**Kick-off: six-axis robot arm with a belt grinding head**

Waterway authorities and hydropower utilities overhaul long steel cylinders, and still grind many of them by hand. They buy by tender, through cell builders, and ask for written proof of every figure. Private roll shops want the same machine. Plan for 1,000 a year. This is a premium product: uptime counts for more than price.

**Arm**
- Carries 165 kg, grinding head included, at a reach of 2,655 mm from the first axis to the wrist centre.
- First three axes at 100°/s or faster, wrist axes at 160°/s or faster.
- Repeats within ±0.1 mm.
- Turns to any heading from either side, with no blind sector.
- The turning column's tail stays within 650 mm of the first axis, because cells are narrow.
- Must not drop its load when power fails.

**Installation**
- Bolts to the cell's track carriage with eight M20 bolts.
- 1,250 kg at most with the head, without the cabinet.
- Average draw of 2.5 kW, belt drive not counted.
- Sparks, steel dust and splashes: IP54.
- The cell's cabinet holds amplifiers and controller. Electric supplies and air at 6 bar arrive at the foot.
- Tool face to ISO 9409-1-125-6-M10, since customers own other tools.

**Grinding head**
- Takes the customers' stock belts, 100 mm wide and 3,100 mm long, at 25 m/s or faster.
- Grinding force can be set up to 250 N in any attitude, and holds while the work strays 8 mm either way from the programmed path.
- Connects to the cell's 100 mm extraction hose.
- An operator changes the abrasive belt without tools.
- The robot sets the head down and picks it up by itself.

Utilities maintain their own machines, so wear parts must come off with ordinary hand tools. Processes and suppliers are open.

The designer's answer:

## What 165 kg does at full reach

The load weighs 165 × 9.81 = 1,620 N. With the lower arm 76° forward, the wrist centre is 312 + 1,075 sin 76° + 1,300 = 2,655 mm from J1. The flange is 215 mm further, so the load alone puts 1,620 × 2.56 = 4,150 N·m on J2. The arm's own weight comes on top. I estimate 10,300 N·m in all with the load's centre 0.62 m from J5. That figure decides the layout.

| Choice | Taken | Alternative | Why it loses |
|---|---|---|---|
| Balancing J2 | Springs in a can behind the shoulder | Counterweight | 4,600 N·m at 0.9 m, near the tail limit, takes 520 kg |
| | | Bigger drive alone | Must hold 10,300 N·m, about twice the chosen drive's rating |
| Wrist motors | Behind the elbow, driving nested shafts | At the wrist | 23 kg × 9.81 × 1.3 m adds 293 N·m to J3, and puts motors among the sparks |
| Grinding force | Only the contact wheel floats, 14 kg | The whole head floats | Over 100 kg: a 5% error in offsetting its 980 N is 49 N, a fifth of the grinding force |

## Springs that vanish when the arm is upright

Three nested springs give about 50 N/mm together. At 76° they are squeezed by 378 mm and pull with 18.9 kN, on a lever of 243 mm: 4,600 N·m. With the arm upright the line of pull passes through J2, so they add no torque where none is needed. The can pivots 355 mm behind J1, and the tail sweeps 580 mm. The springs see a large stress range, 430 MPa over a full stroke, so they are shot-peened and preset. Their life at that range isn't shown yet, and the spring maker must work it out before release.

## Six axes, so far two motor sizes

J1 to J3 share a 30 N·m motor, J4 to J6 a 10 N·m one. Each axis has a cycloidal reducer, whose own main bearings carry the joint. At J5 a ball bearing supports the hand's other side.

| Axis | Worst need, N·m | Rated / peak, N·m | Ratio | Motor speed at axis speed |
|---|---|---|---|---|
| J1 | acceleration only | 3,900 / 9,500 | 168 | 3,640 rpm at 130°/s |
| J2 | 10,300 − 4,600 = 5,700 (estimate) | 4,900 / 12,000 | 201 | 3,850 at 115°/s |
| J3 | 1,620 × 1.92 m = 3,100, plus forearm and wrist | 4,400 / 9,300 | 185 | 3,850 at 125°/s |
| J4, J5 | 1,620 × 0.62 m = 1,000, plus about 30 for the hand | 1,115 / 2,400 | 136 | 3,650 at 161°/s |
| J6 | load up to 0.37 m off its axis: 600 | 600 / 1,250 | 81 | 3,510 at 260°/s |

The motors reach 4,000 rpm, though not at rated torque. The large brakes hold 60 N·m, which is 12,060 N·m at J2: enough even with the springs broken.

The lower arm is an iron box with 10 mm walls, and its two core windows lie near the neutral axis. Its slimmest stretch has a section modulus of about 550,000 mm³. The whole 10,300 N·m would give 19 MPa there, so stiffness rules and not strength. The reducers' moment ratings must be confirmed with their maker.

## A wheel that floats on air

The contact wheel stands on an air slide with ±10 mm of stroke. Two proportional regulators set the force at 80 N a bar. Pushing against the wheel's weight leaves 480 − 137 = 343 N. The abrasive belt pulls 4.7° off square to the slide and takes 480 × sin 4.7° = 39 N of that, and both belts take about 10 N more at the end of the stroke. About 290 N remain.

A 4 kW motor drives the wheel through a ribbed belt, 100 to 160 mm. The wheel turns at 2,900 × 100 / 160 = 1,810 rpm, and the abrasive belt runs at 31 m/s. The idler stands on a second air slide, which tensions the belt, and on a plate that a knob tilts to track it.

## Castings where the loads turn corners

At 1,000 a year sand moulds pay, and cores give closed sections. Cast walls get about 1.5° of draft, and most machined faces 3 mm of stock.

| Pieces | Material | Process |
|---|---|---|
| Base | cast iron | sand cast, milled |
| Turret, lower arm, balancer can and front plate, wrist housing, hand | ductile iron | sand cast, milled |
| Forearm, connector box, nose cover | aluminium A356 | sand cast, milled |
| Spur gears | 16MnCr5 | turned, hobbed, case-hardened, honed |
| Nested shafts, pins, balancer rod | 42CrMo4 | turned, ground |
| Cartridges, cable pipe, axles | C45 | turned, ground |
| Head frame and top plate | aluminium 6061-T6 | laser cut, milled, drilled |
| Hoods, door, dust pan | aluminium 5052-H32 | laser cut, bent or flat, welded |
| Side plate | aluminium 7075-T6 | laser cut, finished at its holes |
| Encoder caps | PBT-GF30 | injection moulded |

The forearm is aluminium because J2 and J3 both lift it. The rear bearings of its long steel shafts float, since aluminium grows more when warm.

I buy motors, reducers, bearings, mitre gears, seals, air slides, regulators, the tool changer and the contact wheel.

## Getting cables past six joints

All supplies enter a box behind the base. Two bundles rise through a fixed pipe of 88 mm bore on J1's axis, with 900 mm of free length to take the twist of 185° each way. Beyond that they run outside, in clamps, where a utility's fitter can reach them. The large motors draw 18 A through contacts rated at 40 A. Power, bus and three air lines pass through the tool changer, so these uncouple by themselves. The extraction hose doesn't.

The price is bending. Near the far ends of J3, J4 and J6 the outside loops bend tighter than endless cycling allows. They are wear parts, and continuous programs should keep away from those ends. That stays open: the loops must get longer or their clamps move, unless the buyer agrees to such a limit on programs.

## Built from the foot up, opened from outside

1. Join turret, J1 reducer and base, then press in the cable pipe from below.
2. Fit the J2 reducer, the lower arm and the balancer, whose springs are closed in a press beforehand.
3. Add the forearm, the nested shafts and the wrist motors.
4. Fit the wrist, then the head, which is built on the bench.
5. Lay the harnesses, then close clamps and covers. Grease and zero the joints.

Six star knobs and one T-knob free the guard door for a belt change. Grease nipples and plugs are reached from outside. The balancer comes off closed, about 100 kg on a hoist. With the arm upright, a screw in its lid is turned in until it bears on the rod's end and takes the remaining 50 N/mm × 147 mm = 7,350 N. Then the crank pin and the trunnion pins can be drawn. Should the screw slip, the piston falls back only 4 mm, onto the can's floor. Only the workshop opens the can, in the press.

## Check against the brief

The changes called for below aren't in the model yet: it still has the 30 N·m motor and its reducer at J2, glands and a pipe boot not made for ready-made cable sets, a tracking lock nut that takes a spanner, and an extraction hose clipped to the duct.

| Target | Verdict |
|---|---|
| 165 kg at 2,655 mm | Reach met. Load missed as a continuous duty with its centre 0.62 m from J5: J2 needs 5,700 N·m against 4,900 rated, though under its peak. With the head alone I estimate 4,700. J3 is close to its rating, and its full sum must be done with forearm and wrist weighed. J4 and J5 need 1,000 + 30 = 1,030 N·m; reducers of 61 would give 1,000, and those of 68 give 1,000 × 68 / 61 = 1,115, if the maker allows that torque. Test all four. Before release J2 must get a motor of at least 30 × 1.1 × 5,700 / 4,900 = 38.4 N·m, where the 1.1 covers errors in the estimated weights, with a 60 N·m brake like the present one and a reducer to match, which adds weight and needs new seats in turret and lower arm |
| Axis speeds | Met by ratio only: 115°/s and 161°/s at the slowest. Lifting the full load at full reach at 100°/s takes 5,700 × 1.75 = 10 kW at J2. At the 4,900 / (30 × 201) = 81% efficiency in its rating, that is 12 kW from a motor rated at 4.3 kW, so the new one must be chosen for that burst as well, and J3 to J6 checked the same way; to be tested |
| ±0.1 mm | To be tested. J1's gear play alone is 0.26 / 140 / 36 × 2,655 = 0.14 mm of float at the wrist; the reducers' lost motion must be added to it before release |
| Any heading from either side | Met, ±185° |
| Tail within 650 mm | Met, 580 mm |
| Holds its load without power | Met on estimated weights, 12,060 against 10,300 N·m at J2, and the changer's ball lock is fail-safe; to be tested |
| Eight M20 bolts; ISO tool face | Met: eight 24 mm holes in the foot; six M10 on a 125 mm circle, with an 80 mm pilot |
| 1,250 kg | **Missed**: about 1,323 kg, 6% over, and J2's stronger drive comes on top. The carriage must be cleared for it, or the iron castings thinned |
| 2.5 kW average | To be tested |
| IP54 | To be tested. O-rings, lip seals and sealant close the joints |
| Cabinet's supplies and air at the foot | Met, by two sockets and three inlets on the box behind the base |
| Belts 100 × 3,100 mm at 25 m/s | Met, 31 m/s; the tension slide has 25 mm of stroke |
| 250 N in any attitude, ±8 mm | Stroke met, ±10 mm. Force met by calculation, about 290 N, but only with the full 6 bar at the slide; the regulators' pressure loss and slide friction to be tested |
| 100 mm extraction hose | Met, the duct is 100 mm across and takes a 100 mm cuff |
| Belt change without tools | Met for the change itself, with seven knobs. Missed where the new belt needs tracking: the tracking knob's M8 lock nut takes a spanner, and must become one turned by hand |
| Sets down and picks up the head | Met by the tool changer for power, bus and air; the cell must provide a rest for the head. Missed for the extraction hose, which is clipped to the duct: it needs a coupling that parts by itself, or a path clear of the arm so that it can stay with the head |
| Wear parts with hand tools | Met for belts and hoses, and for the balancer's springs, which come off closed in their can. Missed for the arm's cables, whose contacts are crimped in place. The cables must come as ready-made sets with their contacts crimped on, and glands and pipe boot must let these through |
| 1,000 a year, premium | Processes suit the volume; not costed. Uptime isn't shown: the lives of reducers, bearings and cables must be worked out |
| Written proof of every figure | Open until the sums and tests above are done and reported |

design.py (build123d, millimetres) builds the pieces and their assembly, and ends with product, the parts list, where each made piece names the folder of its shop programs. Its other words: bodies: what moves as one, the first standing still; joins: how the copies of a body hold; joints: a tree, each at 0 in the pose drawn; loops: pins that close a linkage; couples: gears, screws, belts and cables; followers: pushed along until they touch; springs: their two ends; cables: drawn only; order: each copy with the way it comes from, and how far; show: about six seconds of the product at work; stands: false if it is held, hung or bolted down; mounted: what a wall, door or bench holds; pushed: stays until it is moved on; yearly: how many are made in a year; spec: the ratings, loads, sizes and flows of such a product; drives: what moves each axis; tools: tool points with their payload; harnesses: wires and cables with their ends, holds and runs, cut to length; tolerances: datums, sizes and fits that matter, by piece. Part 1 of 5:

FILE: design.py
"""Six-axis grinding robot of the 165 kg, 2655 mm class, with its abrasive belt head."""

import math
from collections import namedtuple
from functools import cache

from build123d import *


# ---------------------------------------------------------------- axes and pose
# Each link has its own frame: x forward, y to the robot's left, z up, as the arm stands at its zero.
J2_OUT, J2_UP, ARM_LENGTH, ELBOW_UP, FORE_LENGTH, FLANGE_OUT = 312, 670, 1075, 225, 1280, 215
POSE = {"J1": -12, "J2": 20, "J3": 18, "J4": 0, "J5": -96, "J6": 20}
TRAVEL = {"J1": (-185, 185), "J2": (-60, 76), "J3": (-79, 180), "J4": (-360, 360), "J5": (-125, 125), "J6": (-360, 360)}
SHOULDER, SHAFTS = (J2_OUT, J2_UP), (0, ELBOW_UP)

TURRET = Rot(0, 0, 180)
BASE = TURRET * Rot(0, 0, -POSE["J1"])
ARM = TURRET * Pos(J2_OUT, 0, J2_UP) * Rot(0, POSE["J2"], 0)
FORE = ARM * Pos(0, 0, ARM_LENGTH) * Rot(0, -POSE["J3"], 0)
WRIST = FORE * Pos(FORE_LENGTH, 0, ELBOW_UP)
HAND = WRIST * Rot(0, -POSE["J5"], 0)
HEAD = HAND * Pos(FLANGE_OUT, 0, 0) * Rot(0, -90, 0) * Rot(0, 0, POSE["J6"])

# ---------------------------------------------------------------- shop standards
STOCK = 3  # on cast faces that are machined
DRAFT = 1.5  # degrees, on cast walls
LEAD_IN, TAPER_ANGLE = 0.5, 20
EDGE_BREAK, BRUSHED = 0.4, 0.25  # on cut edges that a hand meets: by a chamfer mill, and by a brush
RAMP_ANGLE, REDUCER_RAMP, MOTOR_RAMP = 30, 2.5, 1.5  # each ramp's mouth is wider than the O-ring that enters it
SLIP, PRESS, PUSH, BOND = 0.04, 0.01, 0.01, 0.02  # on the diameter: play of a pilot, grip of a bearing ring or keyed gear, play of a push fit and of a bonded ring
UNDERSIZE = 0.02  # of a hole that holds its pin or shaft by grip alone
PITCH = {3: 0.5, 4: 0.7, 5: 0.8, 6: 1, 8: 1.25, 10: 1.5, 12: 1.75, 16: 2, 20: 2.5}
CLEAR = {3: 3.4, 4: 4.5, 5: 5.5, 6: 6.6, 8: 9, 10: 11, 12: 13.5, 16: 17.5, 20: 22}
CAP_HEAD = {3: (5.5, 2.5), 4: (7, 3), 5: (8.5, 4), 6: (10, 5), 8: (13, 6), 10: (16, 8), 12: (18, 10), 16: (24, 14), 20: (30, 17)}
COUNTERBORE = {4: 8, 5: 10, 6: 11, 8: 15, 10: 18, 12: 20, 16: 26, 20: 40}
DRILL_POINT = 140
CENTRE = [(0, 0)]
CUT = Mode.SUBTRACT

# A machined feature is reached from a side ("+y"); its place is given in the two other coordinates, in the order x, y, z.
# A seat that an O-ring enters has a ramp of that length; slanted holes lie in a frame of their own.
Seat = namedtuple("Seat", "name side floor mouth d at cored fit ramp", defaults=((0, 0), 0, False, 0))
Flat = namedtuple("Flat", "name side floor mouth corners")
Holes = namedtuple("Holes", "name side level at d depth thread head reamed frame", defaults=(0, None, False, None))
Groove, BoreGroove = namedtuple("Groove", "d z0 z1"), namedtuple("BoreGroove", "d z0 z1")
# A ring-shaped face about the origin. Where its mouth lies beyond its floor, it is the back of a flange.
Annulus = namedtuple("Annulus", "name side floor mouth inner outer")
# A slot with round ends, d wide, between two centres.
Slot = namedtuple("Slot", "name side floor mouth d ends fit", defaults=(False,))
# A turned piece: (diameter, up to z) for each step outside and inside, from z = start. A pulley's rim falls by its crown toward both edges;
# a far end that enters a lip seal has a taper of that length.
Round = namedtuple("Round", "start outside inside crown taper", defaults=((), 0, 0))
Teeth = namedtuple("Teeth", "module count z0 z1")
# A bent strip: its side view (x, z, inner radius), with the metal to the left of that line; holes are (x, y, z, d); a tail (width, y) lengthens its first leg.
Strip = namedtuple("Strip", "path y0 y1 t holes tail", defaults=((), None))


def tapped(name, side, level, at, size, depth):
    return Holes(name, side, level, at, size - PITCH[size], depth + 3 * PITCH[size], (size, depth))


def clear(name, side, level, at, size, depth, sunk=0):
    return Holes(name, side, level, at, CLEAR[size], depth + 1, 0, (COUNTERBORE[size], sunk) if sunk else None)


def grease_way(name, side, level, at, depth):
    """A hole into a gear cavity: M6 for an inlet's nipple, M8 for an outlet's plug."""
    size = 6 if "inlet" in name else 8
    return Holes(name, side, level, [at], size - PITCH[size], depth, (size, size + 6))


def gauge_hole(side, level, at):
    """There is one on each side of a joint; the two pins of the mastering gauge enter them only at the joint's zero"""
    return Holes("zero gauge", side, level, [at], 5, 10, reamed=True)


def polar(r, angle, at=(0, 0)):
    return at[0] + r * math.cos(math.radians(angle)), at[1] + r * math.sin(math.radians(angle))


def beside(r, angle, offset, at=(0, 0)):
    return polar(offset, angle + 90, polar(r, angle, at))


def slot_outline(slot):
    (a, b), r = slot.ends, slot.d / 2
    angle = math.degrees(math.atan2(b[1] - a[1], b[0] - a[0]))
    return [(*beside(u, angle, v, at), r) for at, u, v in ((a, -r, -r), (b, r, -r), (b, r, r), (a, -r, r))]


def ring(d, count, start=0, at=(0, 0)):
    return [polar(d / 2, start + 360 * k / count, at) for k in range(count)]


def groups(start, *rows):
    """Three groups of bolts, between a reducer's three crankshafts; a row is (circle, bolts, degrees between them)."""
    return [polar(d / 2, start + 120 * g + step * (k - (n - 1) / 2)) for g in range(3) for d, n, step in rows for k in range(n)]


def grid(us, vs):
    return [(u, v) for u in us for v in vs]


def shifted(points, at):
    return [(p[0] + at[0], p[1] + at[1], *p[2:]) for p in points]


def oblong(u0, u1, v0, v1, r=0):
    return [(u0, v0, r), (u1, v0, r), (u1, v1, r), (u0, v1, r)]


def square(side, r=0, at=(0, 0)):
    return shifted(oblong(-side / 2, side / 2, -side / 2, side / 2, r), at)


def octagon(flats, r=0):
    return [(*p, r) for p in ring(flats / math.cos(math.pi / 8), 8, 22.5)]


def inset(corners, by):
    """The same corners, with each side moved inward."""
    points, moved = [Vector(*c[:2]) for c in corners], []
    up = sum((a.cross(b) for a, b in zip(points, points[1:] + points[:1])), Vector()).normalized()
    for k, (p, c) in enumerate(zip(points, corners)):
        a, b = (p - points[k - 1]).normalized(), (points[(k + 1) % len(points)] - p).normalized()
        q = p + up.cross(a + b) * (by / (1 + a.dot(b)))
        moved.append((q.X, q.Y, *c[2:]))
    return moved


def spot(side, level, u=0, v=0):
    return Vector({"x": (level, u, v), "y": (u, level, v), "z": (u, v, level)}[side[-1]])


def way(side):
    return spot(side, -1 if side[0] == "-" else 1)


def on(side, level, at=(0, 0), turn=0):
    """The place of a piece whose z points to that side."""
    return Plane(spot(side, level, *at), (0, 1, 0) if side[-1] == "x" else (1, 0, 0), way(side)).location * Rot(0, 0, turn)


def across(axis, level):
    return {"x": Plane.YZ.offset(level), "y": Plane.XZ.offset(-level), "z": Plane.XY.offset(level)}[axis[-1]]


# ---------------------------------------------------------------- sketches and features
def outline(corners, plane=Plane.XY):
    """A sketch through corners (u, v) or (u, v, radius)."""
    points, runs = [Vector(*c[:2]) for c in corners], []
    for k, (p, c) in enumerate(zip(points, corners)):
        if len(c) > 2 and c[2]:
            a, b = (points[k - 1] - p).normalized(), (points[(k + 1) % len(points)] - p).normalized()
            half = math.acos(a.dot(b)) / 2
            runs.append([p + a * (c[2] / math.tan(half)), p + (a + b).normalized() * (c[2] / math.sin(half) - c[2]), p + b * (c[2] / math.tan(half))])
        else:
            runs.append([p])
    edges = []
    for run, after in zip(runs, runs[1:] + runs[:1]):
        if len(run) == 3:
            edges.append(Edge.make_three_point_arc(*run))
        if (after[0] - run[-1]).length > 1e-6:
            edges.append(Edge.make_line(run[-1], after[0]))
    return plane * Face(Wire(edges))


def slab(axis, a, b, corners, mode=Mode.ADD):
    extrude(outline(corners, across(axis, a)), b - a, dir=spot(axis, 1), mode=mode)


def drafted(axis, parting, a, b, corners, mode=Mode.ADD, draft=DRAFT):
    """A cast slab or pocket. The corners are those nearest to the parting, and its walls lean from there."""
    root, slope = min(max(parting, a), b), math.tan(math.radians(-draft if mode == CUT else draft))
    loft([outline(inset(corners, abs(level - root) * slope), across(axis, level)) for level in sorted({a, root, b})], ruled=True, mode=mode)


def boss(axis, a, b, d, at=CENTRE, mode=Mode.ADD):
    with BuildSketch(across(axis, a)) as circles:
        with Locations(*at):
            Circle(d / 2)
    extrude(circles.sketch, b - a, dir=spot(axis, 1), mode=mode)


def barrel(axis, profile, at=(0, 0), mode=Mode.ADD):
    """Revolves a profile of (radius, level) or (radius, level, corner radius)."""
    seat = Plane(on(axis, 0, at))
    revolve(outline(profile, Plane(seat.origin, seat.x_dir, -seat.y_dir)), Axis(seat.origin, seat.z_dir), mode=mode)


def pads(side, root, top, d, at, mode=Mode.ADD):
    """Round cast bosses with 5 degrees of draft."""
    for p in at:
        barrel(side[-1], [(0, root), (d / 2 + abs(top - root) * math.tan(math.radians(5)), root), (d / 2, top), (0, top)], p, mode)


def stepped(start, steps, sense, crown=0, taper=0):
    """One wall of a turned piece as (radius, z), with a lead-in at each edge that stands out; sense is -1 in a bore."""
    points, z = [], start
    for k, (d, to) in enumerate(steps):
        fall = crown if d == max(steps)[0] else 0
        r = d / 2 - fall
        first, last = (not 0 <= n < len(steps) or (d - steps[n][0]) * sense > 3 * LEAD_IN for n in (k - 1, k + 1))
        points += [(r - sense * LEAD_IN, z), (r, z + LEAD_IN)] if first else [(r, z)]
        points += [(d / 2, z + (to - z) * t) for t in (0.25, 0.75) if fall]
        points += [(r, to - LEAD_IN), (r - sense * LEAD_IN, to)] if last else [(r, to)]
        z = to
    return points[:-2] + [(r, z - taper), (r - taper * math.tan(math.radians(TAPER_ANGLE)), z)] if taper else points


def turn(shape):
    inner = stepped(shape.start, shape.inside, -1) if shape.inside else [(0, shape.start), (0, shape.outside[-1][1])]
    barrel("z", stepped(shape.start, shape.outside, 1, shape.crown, shape.taper) + inner[::-1])


def drill(*patterns):
    bores = []
    for holes in patterns:
        r = holes.d / 2
        wide, deep = holes.thread or holes.head or (holes.d, 0)
        step = [(wide / 2, -deep), (r, -deep)] if deep else []
        tip = holes.depth + r / math.tan(math.radians(DRILL_POINT / 2))
        bore = Solid.revolve(outline([(0, 0), (wide / 2, 0), *step, (r, -holes.depth), (0, -tip)], Plane.XZ), 360, Axis.Z)
        bores += [(holes.frame or Location()) * on(holes.side, holes.level, p) * bore for p in holes.at]
    if bores:
        add(bores, mode=CUT)


def machine(features):
    for f in features:
        if isinstance(f, Flat):
            slab(f.side, f.floor, f.mouth, f.corners, CUT)
        elif isinstance(f, Seat) and f.fit:
            r, edge = f.d / 2, f.mouth - math.copysign(f.ramp or LEAD_IN, f.mouth - f.floor)
            flare = f.ramp * math.tan(math.radians(RAMP_ANGLE)) or LEAD_IN
            barrel(f.side[-1], [(0, f.floor), (r, f.floor), (r, edge), (r + flare, f.mouth), (0, f.mouth)], f.at, CUT)
        elif isinstance(f, Groove):
            barrel("z", oblong(f.d / 2, f.d, f.z0, f.z1), mode=CUT)
        elif isinstance(f, BoreGroove):
            boss("z", f.z0, f.z1, f.d, mode=CUT)
        elif isinstance(f, Annulus):
            barrel(f.side[-1], oblong(f.inner / 2, f.outer / 2, f.floor, f.mouth), mode=CUT)
        elif isinstance(f, Slot):
            slab(f.side, f.floor, f.mouth, slot_outline(f), CUT)
        elif isinstance(f, Seat):
            boss(f.side, f.floor, f.mouth, f.d, [f.at], CUT)
    drill(*[f for f in features if isinstance(f, Holes)])


# Each spur gear's teeth are this much thin: with the bores' places held to 0.1 in the large castings, a mesh has 0.1 to 0.26 of play, under 0.4 minute of arc at any axis.
# They run at up to 18 m/s. So the hob leaves stock on each flank, and a gear shop hones the hardened flanks to ISO 1328 grade 6, true to the ground seats
BACKLASH, FLANK_STOCK = 0.09, 0.04
MITRE_BACKLASH = 0.05  # the bought mitre gears are lapped in pairs, and shims set their mesh


def flank(module, count, thin=BACKLASH):
    """Root, pitch and outer point of an involute flank of 20 degrees, as (radius, half angle of the gap in degrees)."""
    pitch, pressure = module * count / 2, math.radians(20)
    base, root = pitch * math.cos(pressure), pitch - 1.25 * module

    def half(r):
        angle = math.acos(min(base / r, 1))
        return math.degrees((math.pi * module / 2 + thin) / (2 * pitch) + math.tan(angle) - angle - math.tan(pressure) + pressure)

    return [(r, half(r)) for r in (root, max(base, root + 0.3), pitch, pitch + 1.15 * module)]


def tooth_gap(right, left):
    return Wire([Edge.make_line(left[0], right[0]), Edge.make_line(*right[:2]), Edge.make_three_point_arc(*right[1:]),
                 Edge.make_line(right[3], left[3]), Edge.make_three_point_arc(*left[:0:-1]), Edge.make_line(left[1], left[0])])


def cut_teeth(teeth):
    right, left = ([(*polar(r, s * a), teeth.z0) for r, a in flank(teeth.module, teeth.count)] for s in (1, -1))
    gap = Solid.extrude(Face(tooth_gap(right, left)), (0, 0, teeth.z1 - teeth.z0))
    with PolarLocations(0, teeth.count, 180 / teeth.count):
        add(gap, mode=CUT)


def keyway(shape, key):
    """DIN 6885 keyway through a hub; key is (width, reach from the axis)."""
    slab("z", shape.start, shape.outside[-1][1], oblong(0, key[1], -key[0] / 2, key[0] / 2), CUT)


def fold(strip):
    points, near, far = [Vector(*p[:2]) for p in strip.path], [], []
    lefts = [Vector(0, 0, 1).cross(b - a).normalized() for a, b in zip(points, points[1:])]
    for k, p in enumerate(points):
        a, b = lefts[max(k - 1, 0)], lefts[min(k, len(lefts) - 1)]
        q = p + (a + b) * (strip.t / (1 + a.dot(b)))
        r = strip.path[k][2] if len(strip.path[k]) > 2 else 0
        to_left = a.cross(b).Z > 0
        near.append((p.X, p.Y, r and r + strip.t * to_left))
        far.append((q.X, q.Y, r and r + strip.t * (not to_left)))
    slab("y", strip.y0, strip.y1, near + far[::-1])
    if strip.tail:
        a, b = points[0], points[0] + (points[1] - points[0]).normalized() * strip.tail[0]
        slab("y", strip.y1, strip.tail[1], [(p.X, p.Y) for p in (a, b, b + lefts[0] * strip.t, a + lefts[0] * strip.t)])
    for x, y, z, d in strip.holes:
        left = min(zip(points, lefts), key=lambda leg: abs((Vector(x, z) - leg[0]).dot(leg[1])))[1]
        with Locations(Plane((x, y, z), z_dir=(left.X, 0, left.Y))):
            Cylinder(d / 2, 2 * strip.t + 2, mode=CUT)


def threads_of(*patterns):
    """The tapped holes of a bought unit."""
    return [{"male": False, "d": h.thread[0], "pitch": PITCH[h.thread[0]], "from": spot(h.side, h.level, *p),
             "to": spot(h.side, h.level, *p) - way(h.side) * h.thread[1]} for h in patterns if h.thread for p in h.at]


# ---------------------------------------------------------------- standard parts
# One ring of each bearing is tight; the other slides in or on its seat.
BEARINGS = {"6002": (15, 32, 9), "6004": (20, 42, 12), "6006": (30, 55, 13), "6009": (45, 75, 16), "6205": (25, 52, 15),
            "6824": (120, 150, 16), "6906": (30, 47, 9), "6909": (45, 68, 12)}
SEALED = ("6009", "6205", "6906", "6909")  # 2RS: they keep grease in or grit out
# By the shaft's size. Keys are DIN 6885 A, in the low form on the tubes; sunk and rise are the depths in shaft and hub. Circlips are DIN 471.
Key, Circlip = namedtuple("Key", "w h length sunk rise"), namedtuple("Circlip", "t groove back lug lug_w gap hole")
KEYS = {15: Key(5, 5, 16, 3, 2.3), 30: Key(8, 5, 25, 3.1, 2), 45: Key(14, 6, 28, 4, 2.1)}
CIRCLIPS = {15: Circlip(1, 14.3, 2.2, 3.6, 3.4, 3.3, 1.7), 30: Circlip(1.5, 28.6, 3.5, 5, 4, 4.2, 2), 45: Circlip(1.75, 42.5, 4.7, 6.7, 5, 5.6, 2.5)}
BORE_CLIP = Circlip(1.2, 33.7, 3.2, 5.4, 5, 6.6, 2.5)  # DIN 472, for a bore of 32
SHIM = 0.5  # a ring behind each mitre gear; chosen from 0.2 to 0.8 at assembly, for 0.05 of backlash
LOCK_WASHER_T = 0.7
PAD_L, PAD_W, PAD_T, PAD_FOOT, PAD_SCREWS = 60, 40, 25, 6, grid([-18, 18], [0])
OVERRUN = 1.5  # degrees past a joint's travel at which it meets its pad


@cache
def make_screw(size, length):
    head, key = CAP_HEAD[size]
    with BuildPart() as screw:
        barrel("z", [(0, -length), (size / 2 - 0.6, -length), (size / 2, 0.6 - length), (size / 2, 0), (head / 2, 0),
                     (head / 2, 0.9 * size), (head / 2 - 0.1 * size, size), (0, size)])
        slab("z", 0.45 * size, size, ring(key / math.cos(math.pi / 6), 6), CUT)
    return screw.part


def make_set_screw(size, length):
    with BuildPart() as screw:
        barrel("z", [(0, -length), (0.38 * size, -length), (size / 2, 0.12 * size - length), (size / 2, 0), (0, 0)])
        slab("z", -0.39 * length, 0, ring(size / 2 / math.cos(math.pi / 6), 6), CUT)
    return screw.part


def make_nut(size, flats, height):
    corner = flats / math.sqrt(3)
    with BuildPart() as nut:
        slab("z", 0, height, ring(2 * corner, 6))
        barrel("z", [(size / 2, 0), (0.48 * flats, 0), (corner + 0.1, size / 10), (corner + 0.1, height - size / 10), (0.48 * flats, height), (size / 2, height)], mode=Mode.INTERSECT)
    return nut.part


def make_ring(bore, outside, length):
    with BuildPart() as piece:
        boss("z", 0, length, outside)
        boss("z", 0, length, bore, mode=CUT)
    return piece.part


def make_bearing_ring(number, outer):
    bore, outside, width = BEARINGS[number]
    race = bore + 0.32 * (outside - bore)
    gap = 0.1 * outer
    track = [(race + gap, (width - gap) / 3), (race + gap + (outside - bore) / 6, (2 * width + gap) / 3), (race + gap, width)]
    return make_turned(Round(0, [(outside, width)], track) if outer else Round(0, track, [(bore, width)]))


def make_o_ring(bore, cord):
    with BuildPart() as piece:
        Torus((bore + cord) / 2, cord / 2)
    return piece.part


def key_outline(d, z=0):
    k = KEYS[d]
    return oblong(-k.w / 2, k.w / 2, z - k.length / 2, z + k.length / 2, k.w / 2)


def make_key(d):
    with BuildPart() as key:
        slab("x", -KEYS[d].sunk, KEYS[d].h - KEYS[d].sunk, key_outline(d))
    return key.part


def make_circlip(d):
    c = CIRCLIPS[d]
    r, lugs = c.groove / 2, [s * (c.gap + c.lug_w) / 2 for s in (-1, 1)]
    with BuildPart() as clip:
        boss("z", 0, c.t, c.groove + 1.6 * c.back, [(0, 0.2 * c.back)])
        slab("z", 0, c.t, oblong(-c.gap / 2 - c.lug_w, c.gap / 2 + c.lug_w, -r - c.lug, 0, c.hole))
        boss("z", 0, c.t, c.groove, mode=CUT)
        slab("z", 0, c.t, oblong(-c.gap / 2, c.gap / 2, -d, 0), CUT)
        boss("z", 0, c.t, c.hole, grid(lugs, [-r - 0.4 * c.lug]), CUT)
    return clip.part


def make_bore_circlip(c):
    r, lugs = c.groove / 2, [s * (c.gap + c.lug_w) / 2 for s in (-1, 1)]
    with BuildPart() as clip:
        boss("z", 0, c.t, c.groove)
        boss("z", 0, c.t, c.groove - 1.6 * c.back, [(0, -0.2 * c.back)], CUT)
        slab("z", 0, c.t, oblong(-c.gap / 2 - c.lug_w, c.gap / 2 + c.lug_w, -r, c.lug - r))
        boss("z", 0, c.t, c.groove, mode=Mode.INTERSECT)
        slab("z", 0, c.t, oblong(-c.gap / 2, c.gap / 2, -c.groove, 0), CUT)
        boss("z", 0, c.t, c.hole, grid(lugs, [0.65 * c.lug - r]), CUT)
    return clip.part


def make_dowel(d, length):
    return make_turned(Round(0, [(d, length)]))


TOOL_PIN_D, TOOL_PIN_L, TOOL_PIN_IN = 10, 20, 11


def clocking_slot(side, level, at):
    """Its flanks clock a face that a pilot centres. Along the radius the dowel has 1 of room each way, so the two don't fight"""
    (x, y), = at
    ends = [polar(run, math.degrees(math.atan2(y, x)), (x, y)) for run in (-1, 1)]
    return Slot("dowel slot", side, level - way(side).Z * (TOOL_PIN_L - TOOL_PIN_IN + 1), level, TOOL_PIN_D + SLIP, ends, True)


GREASE_NIPPLE_D = 6  # thread, major diameter
GREASE_NIPPLE_DEEP = 5.5  # length of the thread
GREASE_NIPPLE_AF = 7  # hexagon, across flats
GREASE_NIPPLE_BODY = 3  # height of the hexagon
GREASE_NIPPLE_ANGLE = 0  # the head's lean from the thread's axis
GREASE_NIPPLE_Z = 3  # height at which the head's axis leaves the thread's
GREASE_NIPPLE_OUT = 0  # along the head's axis to its foot
GREASE_NIPPLE_HEAD = 6.5  # diameter of the head's bead, which the coupler grips


def make_grease_nipple_nipple():
    lean = math.radians(GREASE_NIPPLE_ANGLE)
    along = (math.sin(lean), 0, math.cos(lean))
    with BuildPart() as nipple:
        Cylinder(GREASE_NIPPLE_D / 2, GREASE_NIPPLE_DEEP, align=(Align.CENTER, Align.CENTER, Align.MAX))
        chamfer(nipple.edges().group_by(Axis.Z)[0], 0.6)
        with BuildSketch():
            RegularPolygon(GREASE_NIPPLE_AF / 2, 6, major_radius=False, rotation=30)  # a flat faces +x
        extrude(amount=GREASE_NIPPLE_BODY)
        with BuildSketch(Plane(origin=(0, 0, GREASE_NIPPLE_Z), x_dir=(along[2], 0, -along[0]), z_dir=(0, -1, 0))):  # half the head
            f = GREASE_NIPPLE_OUT
            Polygon((0, 0), (3, 0), (3, f), (2.45, f + 1.4), (2.45, f + 2.8), (GREASE_NIPPLE_HEAD / 2, f + 3.8), (GREASE_NIPPLE_HEAD / 2, f + 4.9), (1.6, f + 7.5), (0, f + 7.5), align=None)
        revolve(axis=Axis((0, 0, GREASE_NIPPLE_Z), along))
        with Locations(Plane(origin=(0, 0, GREASE_NIPPLE_Z), x_dir=(along[2], 0, -along[0]), z_dir=along).offset(GREASE_NIPPLE_OUT + 7.5)):
            Cylinder(1, 1, mode=Mode.SUBTRACT)
            with Locations((0, 0, -0.9)):
                Sphere(0.9)  # the ball that closes it
        with Locations((0, 0, -GREASE_NIPPLE_DEEP)):
            Cylinder(1.25, GREASE_NIPPLE_DEEP + GREASE_NIPPLE_Z, align=(Align.CENTER, Align.CENTER, Align.MIN), mode=Mode.SUBTRACT)
    return nipple.part


PIPE_SEAL, J4_SEAL, CHEEK_SEAL = (100, 120, 12), (48, 62, 8), (50, 68, 8)  # DIN 3760: shaft, bore, width


def make_shaft_seal(shaft, bore, w, dust_lip=False):
    r, h = shaft / 2, (bore - shaft) / 2  # h is the room between shaft and housing
    ring = [(0.93, 0), (1, 0.1), (1, 0.9), (0.93, 1), (0.76, 1), (0.72, 0.95), (0.72, 0.28)]
    # the lip touches the shaft at 0.72 of the width: steep (45 deg) on the oil side, shallow (25 deg) on the air side
    lip = [(0.3, 0.28), (0.25, 0.42), (0.3, 0.56), (0.3, 0.76), (0.36, 0.8), (0.36, 0.88), (0.3, 0.95), (0.23, 0.95), (0, 0.72), (0.205, 0.28), (0.22, 0)]
    with BuildPart() as seal:
        with BuildSketch(Plane.XZ):
            with BuildLine():
                Polyline(*[(r + a * h, b * w) for a, b in ring], *[(r + a * w, b * w) for a, b in lip], close=True)
            make_face()
            with Locations((r + 0.34 * w, 0.66 * w)):
                Circle(0.07 * w)  # the garter spring, in its groove, a little to the air side of the edge
            if dust_lip:
                Polygon(*[(r + a * w, b * w) for a, b in [(0.25, 0.02), (0.25, 0.2), (0, 0.1), (0, 0.04)]], align=None)
        revolve(axis=Axis.Z)
    return seal.part


def make_stop_pad():
    with BuildPart() as pad:
        slab("z", 0, PAD_T, oblong(-PAD_L / 2, PAD_L / 2, -PAD_W / 2, PAD_W / 2, 4))
        drill(clear("screws", "+z", PAD_T, PAD_SCREWS, 6, PAD_T, PAD_T - PAD_FOOT))
    return pad.part


def pad_taps(seat):
    return tapped("stop pad", "+z", 0, PAD_SCREWS, 6, 13)._replace(frame=seat)


def make_star_knob(stud):
    with BuildPart() as knob:
        barrel("z", [(0, -stud), (3.2, -stud), (4, 0.8 - stud), (4, 0), (7, 0), (7, 13), (20, 13), (20, 24, 4), (0, 26)])
        boss("z", 13, 26, 12, ring(45, 7), CUT)
    return knob.part


def make_t_knob(stud):
    with BuildPart() as knob:
        turn(Round(-stud, [(6, 0), (16, 22)]))
        slab("z", 20, 30, oblong(-28, 28, -6, 6, 5))
    return knob.part


# Two-part clamps after DIN 3015: the bundles run along x, in bores (diameter, y); z = 0 is where the two like halves meet.
Clamp = namedtuple("Clamp", "bores height span")
TRUNK_CLAMP, ARM_CLAMP, CONDUIT_CLAMP = Clamp([(23, -11), (19, 19)], 50, 72), Clamp([(25, 0)], 40, 40), Clamp([(56, 0)], 80, 76)
TOOL_CLAMP = Clamp([(35, 0)], 50, 48)
SMALL_CLAMP = ARM_CLAMP._replace(bores=[(18, 0)])  # it grips the motors' harness where the head's supplies don't run with it
BRACKET_T = 6  # a clamp's screws are sunk as deep, and end flush with the bracket


def clamp_holes(clamp):
    return grid([0], [-clamp.span / 2, clamp.span / 2])


def make_clamp_half(clamp):
    top = clamp.height / 2
    with BuildPart() as body:
        slab("x", -15, 15, [(s * (clamp.span / 2 + 9), z, r) for s, z, r in ((-1, 0, 0), (1, 0, 0), (1, top, 3), (-1, top, 3))])
        for d, y in clamp.bores:
            boss("x", -15, 15, d, [(y, 0)], CUT)
        boss("z", 0, top, CLEAR[6], clamp_holes(clamp), CUT)
        boss("z", top - BRACKET_T, top, COUNTERBORE[6], clamp_holes(clamp), CUT)
    return body.part


# ---------------------------------------------------------------- servo motors
# z = 0 is the flange's face, the shaft points to +z
# The large motor's brake has two discs of 30 N m each: it holds J2 at full reach with the rated load, even with the balancer's springs broken
Motor = namedtuple("Motor", "side flange length pilot circle screw shaft shoulder reach key end_screw rear_shield brake discs")
LARGE = Motor(174, 18, 285, 114.3, 200, 12, 35, 9, 79, (10, 20.8), 12, 66, 68, 2)
SMALL = Motor(130, 14, 140, 110, 145, 8, 24, 8, 50, (8, 15.3), 8, 52, 26, 1)
PILOT_L, END_WALL = 6, 20
DISC_T, DISC_PITCH, DISC_AIR = 6, 13, 0.2
BOARD_D, BOARD_T, BOARD_POST, BOARD_HOLES = 70, 1.6, 8, ring(58, 3, 60)
GLAND_W, GLAND_H, GLAND_AXIS, ENCODER_CABLE = 20, 22, 12, 5.5
SOCKET_BACK, SOCKET_H = 32, 16
CAP_WALL, CAP_RIM, CAP_H, CAP_SCREW_IN = 2.5, 30, 42, 8
CAP_ROUND, CAP_DRAFT = CAP_WALL / 2, 6


def motor_bolts(m, at=(0, 0)):
    return ring(m.circle, 4, 45, at)


def cap_screws(m):
    return ring(m.side - 2 * CAP_SCREW_IN - 2, 4, 45)


def motor_taps(m):
    return [tapped("cap", "-z", -m.length, cap_screws(m), 4, 10), tapped("board", "-z", -m.length - BOARD_POST, BOARD_HOLES, 3, 8)]


def shaft_tap(m):
    return tapped("shaft end", "+z", m.reach, CENTRE, m.end_screw, 2 * m.end_screw + 2)


def air_gap(m):
    return round(0.56 * m.side)


def brake_discs(m):
    return [END_WALL + m.brake - 11 - m.length - k * DISC_PITCH for k in range(m.discs)]


def make_motor_frame(m):
    edge, rear = m.side / 2, -m.length
    with BuildPart() as frame:
        slab("z", -m.flange, 0, square(m.side, 10))
        slab("z", rear, -m.flange, octagon(m.side - 4, 4))
        slab("z", rear, rear + m.rear_shield, octagon(m.side, 4))
        r = m.pilot / 2
        barrel("z", [(0, 0), (r - SLIP / 2, 0), (r - SLIP / 2, 1.8), (r - 1.6, 1.8), (r - 1.6, 4.5), (r - SLIP / 2, 4.5), (r - SLIP / 2, PILOT_L), (0, PILOT_L)])
        boss("z", rear + END_WALL, -END_WALL, m.side - 20, mode=CUT)
        boss("z", rear, PILOT_L, m.shaft + 6.1, mode=CUT)
        boss("z", rear - BOARD_POST, rear, 6, BOARD_HOLES)
        boss("x", edge - 4, edge + SOCKET_H, 26, [(0, rear + SOCKET_BACK)])
        slab("x", edge - 12, edge, oblong(-GLAND_W / 2, GLAND_W / 2, rear - GLAND_H, rear))
        slab("x", edge, edge + 8, ring(18, 6, 0, (0, rear - GLAND_AXIS)))
        boss("x", edge - 12, edge + 8, ENCODER_CABLE, [(0, rear - GLAND_AXIS)], CUT)
        boss("z", -m.flange, 0, CLEAR[m.screw], motor_bolts(m), CUT)
        machine(motor_taps(m))
    return frame.part


def make_motor_stator(m):
    bore, out, front, rear = air_gap(m) / 2 + 0.8, m.side / 2 - 10, -END_WALL - 2, END_WALL + m.brake + 2 - m.length
    with BuildPart() as stator:
        barrel("z", [(bore, rear + 12), (bore + 3, rear + 12), (bore + 3, rear, 4), (out - 4, rear, 4), (out - 4, rear + 12), (out, rear + 12),
                     (out, front - 12), (out - 4, front - 12), (out - 4, front, 4), (bore + 3, front, 4), (bore + 3, front - 12), (bore, front - 12)])
    return stator.part


def make_motor_brake(m):
    rear = END_WALL - m.length
    with BuildPart() as brake:
        boss("z", rear, rear + m.brake, m.side - 26)
        boss("z", rear, rear + m.brake, m.shaft + 10, mode=CUT)
        for disc in brake_discs(m):
            boss("z", disc - DISC_AIR, disc + DISC_T + DISC_AIR, m.side - 42, mode=CUT)
    return brake.part


def make_motor_rotor(m):
    with BuildPart() as rotor:
        boss("z", -m.length, m.shoulder, m.shaft + 6)
        boss("z", m.shoulder, m.reach, m.shaft)
        boss("z", brake_discs(m)[0] + 25, -END_WALL - 14, air_gap(m))
        boss("z", -END_WALL - 14, -END_WALL - 0.05, m.shaft + 16)
        for disc in brake_discs(m):
            boss("z", disc, disc + DISC_T, m.side - 46)
        boss("z", -m.length - 5, -m.length, 8)  # the encoder's magnet
        slab("x", 0, m.key[1] - 0.3, oblong(-m.key[0] / 2, m.key[0] / 2, m.shoulder + 4, m.reach - 4, m.key[0] / 2))
        drill(shaft_tap(m))
    return rotor.part


def cap_crown(m, wall):
    """An octagon, with a tongue that runs out over the gland."""
    flats, half, end = 0.6 * m.side - 2 * wall, 18 - wall, m.side / 2 - 12 - wall
    tongue = [(flats / math.sqrt(2) - half, -half, 6 + wall), (end, -half, 6 - wall), (end, half, 6 - wall), (flats / math.sqrt(2) - half, half, 6 + wall)]
    return tongue + octagon(flats, 8 - wall)[1:-1]


@cache
def cap_body(m, wall):
    """The encoder cap's outside, or with a wall the room in it. Each inside corner has half a wall of radius, and its outside one wall more."""
    flats, rim = m.side - 2 - 2 * wall, CAP_RIM - wall
    proud, hollow = CAP_ROUND + CAP_WALL - wall, CAP_ROUND + wall
    with BuildPart() as body:
        extrude(outline(octagon(flats, 12 - wall)), rim, taper=CAP_DRAFT)
        foot = [(0, 0), (9 + wall, 0)] if wall else [(0, CAP_WALL), (9, CAP_WALL, CAP_ROUND)]
        for p in cap_screws(m):
            barrel("z", [*foot, (10 + wall, CAP_RIM), (0, CAP_RIM)], [1.03 * c for c in p], CUT)
        if wall:
            fillet([e for e in body.edges() if e.geom_type not in (GeomType.LINE, GeomType.CIRCLE)], 1.6 * proud)
        fillet(body.edges().group_by(Axis.Z)[-1], proud)
        extrude(outline(cap_crown(m, wall), across("z", rim)), CAP_H - CAP_RIM, taper=CAP_DRAFT)
        fillet(body.edges().group_by(Axis.Z)[-1], proud)
        fillet(body.faces().filter_by(Plane.XY).sort_by(Axis.Z)[-2].inner_wires()[0].edges(), hollow)
    return body.part


def cap_notch(m):
    with BuildPart() as notch:
        slab("x", m.side / 2 - 14, m.side / 2, [(-GLAND_W / 2 - 0.8, 0), (GLAND_W / 2 + 0.8, 0), (GLAND_W / 2 + 0.3, GLAND_H + 0.3), (-GLAND_W / 2 - 0.3, GLAND_H + 0.3)])
    return notch.part


def make_encoder_cap(m):
    with BuildPart() as cap:
        add(cap_body(m, 0))
        add(cap_body(m, CAP_WALL), mode=CUT)
        add(cap_notch(m), mode=CUT)
        boss("z", 0, CAP_WALL, CLEAR[4], cap_screws(m), CUT)
    return cap.part


def make_encoder_board():
    with BuildPart() as board:
        boss("z", 0, BOARD_T, BOARD_D)
        boss("z", 0, BOARD_T, 3.2, BOARD_HOLES, CUT)
    return board.part


# ---------------------------------------------------------------- cycloidal reducers
# z = 0 is the case's mounting face, and the carrier's output face looks to +z. Sizes follow the usual catalogue frames
# spigot, body and carrier are (diameter, length); grip is the case's thickness under a screw head, or 0 where the case is tapped.
Reducer = namedtuple("Reducer", "d flange spigot body carrier bore case_screw case_bolts grip out_screw out_bolts ratio")
J2_CLOCK, J3_CLOCK = -15, 30  # where the first group of screws lies in the lower arm's hubs
REDUCERS = {
    "J1": Reducer(440, 35, (370, 22), (380, 90), (330, 100), 164, 12, ring(412, 18), 35, 16, groups(0, (276, 5, 18)), 36),
    "J2": Reducer(330, 35, (280, 30), (284, 112), (260, 122), 60, 12, ring(306, 24), 35, 16, groups(J2_CLOCK, (224, 5, 16), (168, 2, 22)), 201),
    "J3": Reducer(295, 30, (248, 30), (252, 86), (228, 96), 60, 12, ring(274, 18), 30, 12, groups(J3_CLOCK, (202, 6, 12), (160, 3, 16)), 185),
    "J4": Reducer(236, 54, (196, 12), (236, 54), (190, 62), 64, 8, ring(214, 16, 11.25), 39, 12, ring(166, 12, 15), 68),
    "J5": Reducer(212, 20, (170, 10), (200, 58), (150, 66), 50, 8, [polar(95, 23 * (k - 5.5)) for k in range(12)], 0, 10, groups(0, (120, 3, 24)), 68),
    "J6": Reducer(186, 34, (146, 10), (186, 34), (130, 40), 36, 8, ring(166, 8, 22.5), 25, 8, ring(102, 12, 15), 81),
}
FACE_SEALS = {"J1": 200, "J4": 120}  # bore of the O-ring in the output face of each hollow carrier; the others are closed
MAIN_RACE = 8  # on the diameter: the carrier's main bearings stand half this far into the case
DIRECT, DRAW_BOLT_SEAT = ("J2", "J3"), LARGE.reach + 15  # these input gears are keyed to the motor's shaft and drawn onto it by a bolt
# The input gears that carry a mitre gear run in two bearings in the carrier's bore, one on each side of their teeth: (number, z) of each
INPUT_BEARINGS = {"J5": (("6006", 4.5), ("6002", 48)), "J6": (("6004", -10), ("6002", 24))}


def case_holes(r):
    if not r.grip:
        return tapped("case", "-z", 0, r.case_bolts, r.case_screw, 15)
    return clear("case", "+z", r.flange, r.case_bolts, r.case_screw, r.flange, r.flange - r.grip)


def carrier_holes(r):
    return tapped("output", "+z", r.carrier[1], r.out_bolts, r.out_screw, 2 * r.out_screw + 2)


def make_reducer_case(r):
    pilot, back = (r.spigot[0] - SLIP) / 2, -r.spigot[1]
    with BuildPart() as case:
        barrel("z", [(0, back), (pilot - 1, back), (pilot, back + 1), (pilot, -7), (r.spigot[0] / 2 - 2.4, -7), (r.spigot[0] / 2 - 2.4, -3), (pilot, -3), (pilot, 0),
                     (r.d / 2, 0), (r.d / 2, r.flange, 1.5), (0, r.flange)])
        if r.body[1] > r.flange:
            boss("z", r.flange, r.body[1], r.body[0])
        boss("z", back, r.body[1], r.carrier[0] + 0.06, mode=CUT)
        boss("z", 4, r.body[1] - 10, r.carrier[0] + MAIN_RACE + 0.1, mode=CUT)
        drill(case_holes(r))
    return case.part


def make_reducer_carrier(axis):
    r, seal = REDUCERS[axis], FACE_SEALS.get(axis)
    d, length = r.carrier
    with BuildPart() as carrier:
        turn(Round(-r.spigot[1], [(d - SLIP, 4.05), (d + MAIN_RACE, r.body[1] - 10.05), (d - SLIP, length)]))
        if axis in INPUT_BEARINGS:
            (front, z0), (rear, z1) = INPUT_BEARINGS[axis]
            for bore, floor in ((BEARINGS[front][1] + BOND, z0 + BEARINGS[front][2]), (r.bore + 0.1, z1 - 1), (BEARINGS[rear][1], z1 + BEARINGS[rear][2] + 1)):
                boss("z", -r.spigot[1], floor, bore, mode=CUT)
        else:
            boss("z", -r.spigot[1], length if seal else 26, r.bore + 0.1, mode=CUT)
        if seal:
            barrel("z", oblong(seal / 2 - 1, seal / 2 + 3, length - 2.4, length), mode=CUT)
            boss("z", 9.95, 16.05, r.bore + 8.1, mode=CUT)
        drill(carrier_holes(r))
    return carrier.part


CENTRE_PILOT, CENTRE_GEAR_BOLTS = 112, ring(146, 6)
CENTRE_GEAR_TAPS = tapped("centre gear", "-z", -30, CENTRE_GEAR_BOLTS, 8, 16)


def make_input_gear(axis):
    d = REDUCERS[axis].bore
    teeth = [(d, 10), (d + 8, 16), (d, 22)]
    with BuildPart() as gear:
        if axis == "J1":
            turn(Round(-30, teeth, [(CENTRE_PILOT, 22)]))
            drill(CENTRE_GEAR_TAPS)
        elif axis in DIRECT:
            flange = J2_MOTOR_Y - J2_CASE_Y if axis == "J2" else J3_MOTOR_Y - J3_CASE_Y
            floor = flange + LARGE.reach + 1
            turn(Round(flange + LARGE.shoulder, teeth[-1:], [(LARGE.shaft + PUSH, floor), (CLEAR[12], flange + DRAW_BOLT_SEAT), (22, 22)]))
            slab("z", flange, floor, oblong(0, LARGE.key[1], -LARGE.key[0] / 2, LARGE.key[0] / 2), CUT)
        elif axis == "J4":
            hub = Round(-14, [(52, -12), *teeth], [(45, 22)])
            turn(hub)
            keyway(hub, hub_key(45))
        else:
            g, apex = (J5_MITRE, J5_CASE_Y) if axis == "J5" else (J6_MITRE, J6_APEX - J6_CASE_X)
            (front, z0), (rear, z1) = INPUT_BEARINGS[axis]
            (near, _, near_w), (far, _, far_w) = BEARINGS[front], BEARINGS[rear]
            seats = [(g.bore + PRESS, apex + g.back + SHIM)] * (g.bore < near) + [(near + PRESS, z0 + near_w)]
            turn(Round(apex + g.key - KEYS[g.bore].length / 2 - 1.5, [*seats, (near + 5, z1 - 16), (d, z1 - 4), (far + 4, z1), (far + PRESS, z1 + far_w)]))
            machine(keyseats(g.bore, apex + g.key))
    return gear.part


def hub_key(bore):
    return KEYS[bore].w, bore / 2 + KEYS[bore].rise


def keyseats(d, *places):
    return [Flat("keyseat", "+x", d / 2 - KEYS[d].sunk, d / 2 + 1, key_outline(d, z)) for z in places]


def make_turned(shape, features=()):
    with BuildPart() as piece:
        turn(shape)
        machine(features)
    return piece.part


def make_gear(shape, teeth, key=None, features=()):
    with BuildPart() as gear:
        turn(shape)
        cut_teeth(teeth)
        if key:
            keyway(shape, key)
        machine(features)
    return gear.part


def make_plate(axis, a, b, corners, features=()):
    with BuildPart() as plate:
        slab(axis, a, b, corners)
        machine(features)
    return plate.part


def make_long_plate(axis, a, b, corners, features):
    with BuildPart() as plate:
        slab(axis, a, b, corners)
        chamfer(plate.edges().filter_by(across(axis, a)), EDGE_BREAK)
        machine(features)
    return plate.part


def make_strip(strip):
    with BuildPart() as piece:
        fold(strip)
    return piece.part


def make_long_strip(strip):
    """It is too long for the tumbler, so its edges are brushed at the bench"""
    with BuildPart() as piece:
        fold(strip)
        sides = piece.faces().filter_by(Plane.XZ)
        ends = [edge for edge in piece.edges().filter_by(Axis.Y) for x, z in (strip.path[0], strip.path[-1]) if math.hypot(edge.center().X - x, edge.center().Z - z) < strip.t + 0.1]
        chamfer([*sides.edges(), *ends], BRUSHED)
    return piece.part


def make_casting(skin, room, features):
    with BuildPart() as casting:
        add(skin)
        add(room, mode=CUT)
        machine(features)
    return casting.part


# ---------------------------------------------------------------- base and J1
FOOT = [(350, -230, 20), (350, 230, 20), (290, 290, 20), (-245, 290, 20), (-305, 230, 20), (-305, -230, 20), (-245, -290, 20), (290, -290, 20)]
FOOT_H, DECK_UNDER, DECK, COLLAR = 36, 170, 200, 246
ANCHORS = [(x, s * y) for s in (1, -1) for x, y in ((310, 180), (240, 250), (-195, 250), (-265, 180))]
TUNNEL_END, BOX_END, PANEL_T, BOX_MID = -371, -446, 4, 105
TUNNEL, TUNNEL_ROOM = oblong(-130, 130, 5, 205, 22), oblong(-118, 118, 22, 188, 50)
BOX_BOLTS = grid([-116, 116], [20, 190])
# The J1 stop is a square bar that the turret's dog throws from one wall of its pocket to the other, so that J1 passes 180 degrees both ways.
# It lands on a polyurethane plug, 6 degrees past 180; the iron behind takes the drive's torque, and in a runaway the bar bends and is renewed
STOP_FLOOR, STOP_FACE, STOP_PIVOT, STOP_COVER_T = -249, -291, (0, 80), 10
ROCKER_W, ROCKER_TAIL, ROCKER_L, ROCKER_SWING, ROCKER_PIN = 40, 24, 220, 22.5, 20
PLUG_D, PLUG_GIVE, PLUG_UP = 30, 4, 155
STOP_PLUGS = [polar((ROCKER_W + PLUG_D) / 2, 90 + s * (ROCKER_SWING + 90), polar(PLUG_UP, 90 + s * ROCKER_SWING, STOP_PIVOT)) for s in (1, -1)]
STOP_BOLTS = [(s * x, z) for s in (1, -1) for x, z in ((54, 72), (82, 150), (119, 229))]


def both_sides(half):
    return half + [(-x, *rest) for x, *rest in half[::-1]]


def pocket_wall(z):
    swing = math.radians(ROCKER_SWING)
    return (z - STOP_PIVOT[1]) * math.tan(swing) + (ROCKER_W / 2 + PLUG_GIVE) / math.cos(swing)


STOP_BOSS = both_sides([(72, 30), (72, 72, 30), (138, 216, 30), (138, COLLAR - 2, 12)])
STOP_POCKET = both_sides([(pocket_wall(105), 44, 13), (pocket_wall(105), 105, 13), (pocket_wall(280), 280, 13)])
BASE_EARTH = (60, 182)
ANCHOR_HOLES = Holes("anchor bolts M20", "+z", FOOT_H + 8, ANCHORS, 24, FOOT_H + 9, head=(44, 4))
PIN_HOLES = Holes("locating pins", "-z", 0, grid([-150, 175], [-268, 268]), 8, FOOT_H + 3)
DECK_HOLES = Holes("drains", "+z", DECK + 4 + STOCK, ring(354, 4, 45), 8, DECK - DECK_UNDER + 14)

BASE_CUTS = [
    Flat("mounting face", "-z", 0, -STOCK, oblong(-350, 395, -335, 335, 40)),
    Seat("deck underside", "-z", DECK_UNDER, DECK_UNDER - STOCK, 320, cored=92),
    Seat("cable pipe seat", "-z", DECK + 8, DECK_UNDER, 100, cored=92, fit=True),
    Flat("notch", "-z", 18, 0, oblong(305, 380, -28, 28, 11)),
    Seat("deck", "+z", DECK + 4, DECK + 4 + STOCK, 384, cored=100),
    Seat("J1 carrier pilot", "+z", DECK, DECK + 4, REDUCERS["J1"].carrier[0], cored=100, fit=True),
    clear("J1 carrier", "+z", DECK, REDUCERS["J1"].out_bolts, 16, DECK - DECK_UNDER),
    ANCHOR_HOLES,
    PIN_HOLES,
    DECK_HOLES,
    Flat("connector box face", "-x", TUNNEL_END, TUNNEL_END - STOCK, oblong(-175, 175, -40, 250, 40)),
    tapped("connector box", "-x", TUNNEL_END, BOX_BOLTS, 8, 16),
    tapped("earth", "-x", TUNNEL_END, [BASE_EARTH], 6, 13),
    Flat("J1 stop face", "-y", STOP_FACE, STOP_FACE - STOCK, oblong(-180, 180, 0, 290, 40)),
    Flat("J1 stop pocket", "-y", STOP_FLOOR, STOP_FACE, STOP_POCKET),
    *[Seat("plug seat", "-y", STOP_FLOOR, STOP_FACE, PLUG_D, p) for p in STOP_PLUGS],
    Holes("J1 stop pin", "-y", STOP_FLOOR, [STOP_PIVOT], ROCKER_PIN - UNDERSIZE, 40, reamed=True),
    tapped("J1 stop cover", "-y", STOP_FACE, STOP_BOLTS, 12, 24),
    gauge_hole("+y", 228, (0, 228)),
]


@cache
def base_skin():
    with BuildPart() as skin:
        extrude(outline(FOOT, across("z", -STOCK)), FOOT_H + STOCK, taper=3)
        slab("y", STOP_FACE - STOCK, -170, STOP_BOSS)
        boss("z", DECK, COLLAR, 430, mode=CUT)
        barrel("z", [(0, 30), (284, 30), (282, FOOT_H + 2), (256, 44, 25), (230, 125, 150), (226, COLLAR, 6), (202, COLLAR, 4), (198, DECK + 4 + STOCK, 4), (0, DECK + 4 + STOCK)])
        pads("+z", 30, FOOT_H + 8, 58, ANCHORS)
        fillet(skin.edges().filter_by(GeomType.CIRCLE).filter_by_position(Axis.Z, FOOT_H + 7.9, FOOT_H + 8.1).filter_by(lambda e: e.radius < 30), 2)
        slab("x", TUNNEL_END - STOCK, -185, TUNNEL)
    return skin.part


@cache
def base_room():
    with BuildPart() as room:
        barrel("z", [(0, -20), (248, -20), (240, 30, 30), (213, 120, 100), (210, DECK_UNDER - STOCK, 20), (46, DECK_UNDER - STOCK), (46, 230), (0, 230)])
        slab("x", TUNNEL_END - 30, -236, TUNNEL_ROOM)
        slab("x", -240, -150, oblong(-90, 90, 20, 150, 30))
        boss("x", TUNNEL_END - STOCK, TUNNEL_END + 26, 24, [BASE_EARTH], CUT)
        boss("y", STOP_FLOOR, -212, 50, [STOP_PIVOT], CUT)
        slab("y", STOP_FACE - 10, STOP_FLOOR - STOCK, both_sides([(pocket_wall(105) - STOCK, 50, 10), (pocket_wall(105) - STOCK, 107), (pocket_wall(COLLAR) - STOCK, COLLAR + 2)]))
    return room.part


def make_base():
    return make_casting(base_skin(), base_room(), BASE_CUTS)


BOX_CUTS = [
    Flat("base face", "+x", TUNNEL_END, TUNNEL_END + STOCK, oblong(-175, 175, -40, 250, 40)),
    Flat("panel face", "-x", BOX_END, BOX_END - STOCK, oblong(-175, 175, -40, 250, 40)),
    clear("screws", "-x", BOX_END, BOX_BOLTS, 8, TUNNEL_END - BOX_END),
]


def box_skin():
    with BuildPart() as skin:
        loft([outline(oblong(-132, 132, 3, 207, 22), across("x", TUNNEL_END + STOCK)), outline(TUNNEL, across("x", BOX_END - STOCK))], ruled=True)
    return skin.part


def box_room():
    with BuildPart() as room:
        slab("x", BOX_END - 20, TUNNEL_END + 20, oblong(-122, 122, 13, 197, 62))
    return room.part


def make_connector_box():
    return make_casting(box_skin(), box_room(), BOX_CUTS)


PANEL_FACE = BOX_END - PANEL_T
SOCKETS = {"Base socket": ((-72, BOX_MID), 130), "Signal socket": ((-16, BOX_MID), 103)}  # heavy-duty bulkhead housings, sizes 24B and 16B: place, pitch of the screws
BATTERY_AT, BATTERY_SCREWS = (62, BOX_MID), grid([-30, 30], [-48, 48])
CELLS = grid([-17.5, 17.5], [-17.5, 17.5])  # IEC R20
# The head's supplies: place, thread of 1.5 pitch, hexagon, nose
BULKHEADS = {"Belt power inlet": ((-28, 180), 20, 26, 23), "Bus inlet": ((6, 180), 16, 19, 12), "Air inlet": ((36, 180), 16, 19, 14)}
BULKHEAD_L, TRAY_SCREWS = 12, grid([-30, 30], [24])


def socket_screws(at, pitch):
    return shifted(grid([-16, 16], [-pitch / 2, pitch / 2]), at)


PANEL = ("x", PANEL_FACE, BOX_END, TUNNEL, [
    clear("box screws", "-x", PANEL_FACE, BOX_BOLTS, 8, PANEL_T),
    clear("cable tray", "-x", PANEL_FACE, TRAY_SCREWS, 6, PANEL_T),
    *[Holes("inlet", "-x", PANEL_FACE, [at], d - 1.5, PANEL_T + 8, (d, PANEL_T + 4)) for at, d, *_ in BULKHEADS.values()],
    *[Flat("socket window", "-x", BOX_END, PANEL_FACE, shifted(oblong(-18, 18, 8.5 - pitch / 2, pitch / 2 - 8.5, 3), at)) for at, pitch in SOCKETS.values()],
    Flat("battery window", "-x", BOX_END, PANEL_FACE, square(79, 3, BATTERY_AT)),
    tapped("sockets, battery box", "-x", PANEL_FACE, [p for socket in SOCKETS.values() for p in socket_screws(*socket)] + shifted(BATTERY_SCREWS, BATTERY_AT), 4, PANEL_T + 2)])


def make_socket(piece):
    half = SOCKETS[piece][1] / 2
    insert = oblong(-17, 17, 9.5 - half, half - 9.5, 3)
    with BuildPart() as socket:
        slab("z", 0, 4, oblong(-22, 22, -half - 6, half + 6, 5))
        slab("z", 4, 28, oblong(-21, 21, 5.5 - half, half - 5.5, 6))
        slab("z", -14, 0, insert)
        slab("z", 12, 28, insert, CUT)
        boss("z", 0, 4, CLEAR[4], socket_screws((0, 0), 2 * half), CUT)
    return socket.part


def make_bulkhead(piece):
    _, d, flats, nose = BULKHEADS[piece]
    with BuildPart() as inlet:
        turn(Round(-BULKHEAD_L, [(d, 0), (nose, 22)]))
        slab("z", 0, 6, ring(flats / math.cos(math.pi / 6), 6))
        boss("z", 10, 22, nose - 4, mode=CUT)
    return inlet.part


def make_battery_box():
    with BuildPart() as box:
        slab("z", 0, 4, oblong(-42, 42, -54, 54, 6))
        slab("z", -62, 8, square(78, 6))
        boss("z", -54, 8, 34.2, CELLS, CUT)
        boss("z", 0, 4, CLEAR[4], BATTERY_SCREWS, CUT)
    return box.part


def make_battery_lid():
    with BuildPart() as lid:
        slab("z", 8, 14, square(78, 6))
        boss("z", 14, 22, 20)
    return lid.part


ROCKER = ("z", -ROCKER_TAIL, ROCKER_L, square(ROCKER_W), [Holes("pivot", "+y", ROCKER_W / 2, CENTRE, ROCKER_PIN + 0.25, ROCKER_W + 1)])
STOP_COVER = ("y", STOP_FACE - STOP_COVER_T, STOP_FACE, both_sides([(70, 40, 6), (70, 72, 30), (136, 216, 30), (136, COLLAR - 3, 12)]), [
    clear("screws", "-y", STOP_FACE - STOP_COVER_T, STOP_BOLTS, 12, STOP_COVER_T),
    Holes("pin", "-y", STOP_FACE - STOP_COVER_T, [STOP_PIVOT], ROCKER_PIN + 0.25, STOP_COVER_T + 1)])

J1_CASE_Z, J1_MOTOR_Z, J1_GEAR_Z, HUMP = 300, 440, 330, 398
# The pipe is pressed in last, from below: its seat in the deck leads it, and its taper opens the seal's lip
PIPE_BORE, PIPE_FOOT, PIPE_TOP = 88, DECK_UNDER - 5, HUMP + 6
CABLE_PIPE = Round(PIPE_FOOT, [(106, DECK_UNDER), (100.08, DECK), (99.92, PIPE_TOP)], [(PIPE_BORE, PIPE_TOP)], taper=8)
# A boot shuts the pipe's mouth and roofs the gap round it. Each sleeved bundle can twist in its collar: (bore, y) of each
BOOT_COLLARS, BOOT_BRIM, BOOT_T, BOOT_H, BOOT_SPIGOT = [(25, -14), (19, 22)], 124, 3, 14, 18
CENTRE_GEAR = (Round(-4, [(CENTRE_PILOT - SLIP, 0), (285, 25), (127, 32), (120 + PRESS, 48)], [(102, 48)]), Teeth(2.5, 112, 0, 25), None,
               [clear("screws", "+z", 25, CENTRE_GEAR_BOLTS, 8, 25, 9), tapped("puller", "+z", 25, ring(220, 3, 30), 8, 28)])
J1_PINION = (Round(LARGE.shoulder, [(52, 84), (65, 111)], [(LARGE.shaft, LARGE.reach + 2), (44, 111)]), Teeth(2.5, 24, 84, 111), LARGE.key)
J1_MOTOR_AT = (0, -2.5 * (112 + 24) / 2)


def boot_body():
    with BuildPart() as body:
        r = PIPE_BORE / 2
        barrel("z", [(0, 0), (r - 4.5, 0), (r - 3.5, -BOOT_SPIGOT, 1.5), (r, -BOOT_SPIGOT, 1), (r + 0.4, 0), (BOOT_BRIM / 2, 0), (BOOT_BRIM / 2 - 1, BOOT_T, 1.5), (0, BOOT_T)])
        for d, y in BOOT_COLLARS:
            barrel("z", [(0, 1), (d / 2 + 4.5, 1), (d / 2 + 1.5, BOOT_H), (0, BOOT_H)], (0, y))
    return body.part


def make_cable_boot():
    with BuildPart() as boot:
        add(boot_body())
        for d, y in BOOT_COLLARS:
            barrel("z", [(0, 0), (d / 2 + 2, 0), (d / 2, BOOT_H), (0, BOOT_H)], (0, y), CUT)
    return boot.part


def make_pipe_bush():
    with BuildPart() as bush:
        r = PIPE_BORE / 2
        barrel("z", [(r, 0), (r, 14), (r - 2, 14, 1), (r - 3, -6, 6), (r + 6, -6, 2), (r + 6, 0)])
    return bush.part


# ---------------------------------------------------------------- turret
J2_MOTOR_Y, J2_CASE_Y, DRUM_R = -10, 90, 182
TRUNNION, BALANCER_Y = (-355, 698), 200
INNER_BOSS, OUTER_BOSS = (-5, 44), (356, 405)
PIN_D, PIN_SHANK, PIN_SCREWS = 40, 50, ring(70, 4, 45)
# A lug on the lower arm, with a pad on each flank, lands flat on one of the turret's two horns.
LUG_ANGLE, LUG_R, LUG_HALF, LUG_Y = 70, 222, 35, 68
HORNS = [(LUG_ANGLE - limit + back * OVERRUN, back) for limit, back in zip(TRAVEL["J2"], (1, -1))]
UPRIGHT_CLAMP, TURRET_CLAMP, TURRET_PAD = (-190, 620), (-80, -40), 776
TURRET_BRACKET_BOLTS, TRUNK_COVER_BOLTS = grid([TURRET_CLAMP[0] - 18, TURRET_CLAMP[0] + 18], [24]), grid([-272], [580, 650])
SHELF_CLAMP, HUMP_CLAMP, SHELF_TOP = (70, 335), (42, 195), 400
TAIL_CLAMP, TAIL_PAD, TABLE_BOSS = (-190, 500), 402, (160, 186)
DOG_IN, DOG_OUT, DOG = 247, 295, both_sides([(20, 258), polar(65, 90 - ROCKER_SWING, (20, 258))])
TURRET_CUTS = [
    Seat("J1 case face", "-z", J1_CASE_Z, J1_CASE_Z - STOCK, 480, cored=364),
    Seat("J1 case pilot", "-z", J1_CASE_Z + 24, J1_CASE_Z, REDUCERS["J1"].spigot[0], cored=304, fit=True, ramp=REDUCER_RAMP),
    Seat("bearing face", "-z", 362, 359, 190, cored=100),
    Seat("centre gear bearing", "-z", 378, 362, 150, cored=100, fit=True),
    Seat("bearing relief", "-z", 380, 378, 138, cored=100),
    Seat("pipe seal", "-z", 392.5, 380, 120, cored=100, fit=True),
    Seat("pipe bore", "-z", HUMP + 4, 392.5, 106, cored=100),
    tapped("J1 case", "-z", J1_CASE_Z, REDUCERS["J1"].case_bolts, 12, 24),
    Flat("J1 motor face", "+z", J1_MOTOR_Z, J1_MOTOR_Z + STOCK, square(210, 11, J1_MOTOR_AT)),
    Seat("J1 motor pilot", "+z", J1_MOTOR_Z - 8, J1_MOTOR_Z, LARGE.pilot, J1_MOTOR_AT, 76, True, MOTOR_RAMP),
    tapped("J1 motor", "+z", J1_MOTOR_Z, motor_bolts(LARGE, J1_MOTOR_AT), 12, 22),
    grease_way("J1 grease inlet", "+z", HUMP, (-115, -55), 42),
    grease_way("J1 grease outlet", "+z", HUMP, (-60, 110), 42),
    Flat("clamp pad", "+z", SHELF_TOP, SHELF_TOP + STOCK, oblong(30, 190, 270, 372, 11)),
    Flat("inner clamp pad", "+z", SHELF_TOP, SHELF_TOP + STOCK, shifted(oblong(-48, 48, -34, 34, 11), HUMP_CLAMP)),
    tapped("harness clamps", "+z", SHELF_TOP, [(x + v, y) for x, y in (SHELF_CLAMP, HUMP_CLAMP) for _, v in clamp_holes(ARM_CLAMP)], 6, 12),
    tapped("equipment", "+z", SHELF_TOP, grid([125, 155], [305]), 12, 20),
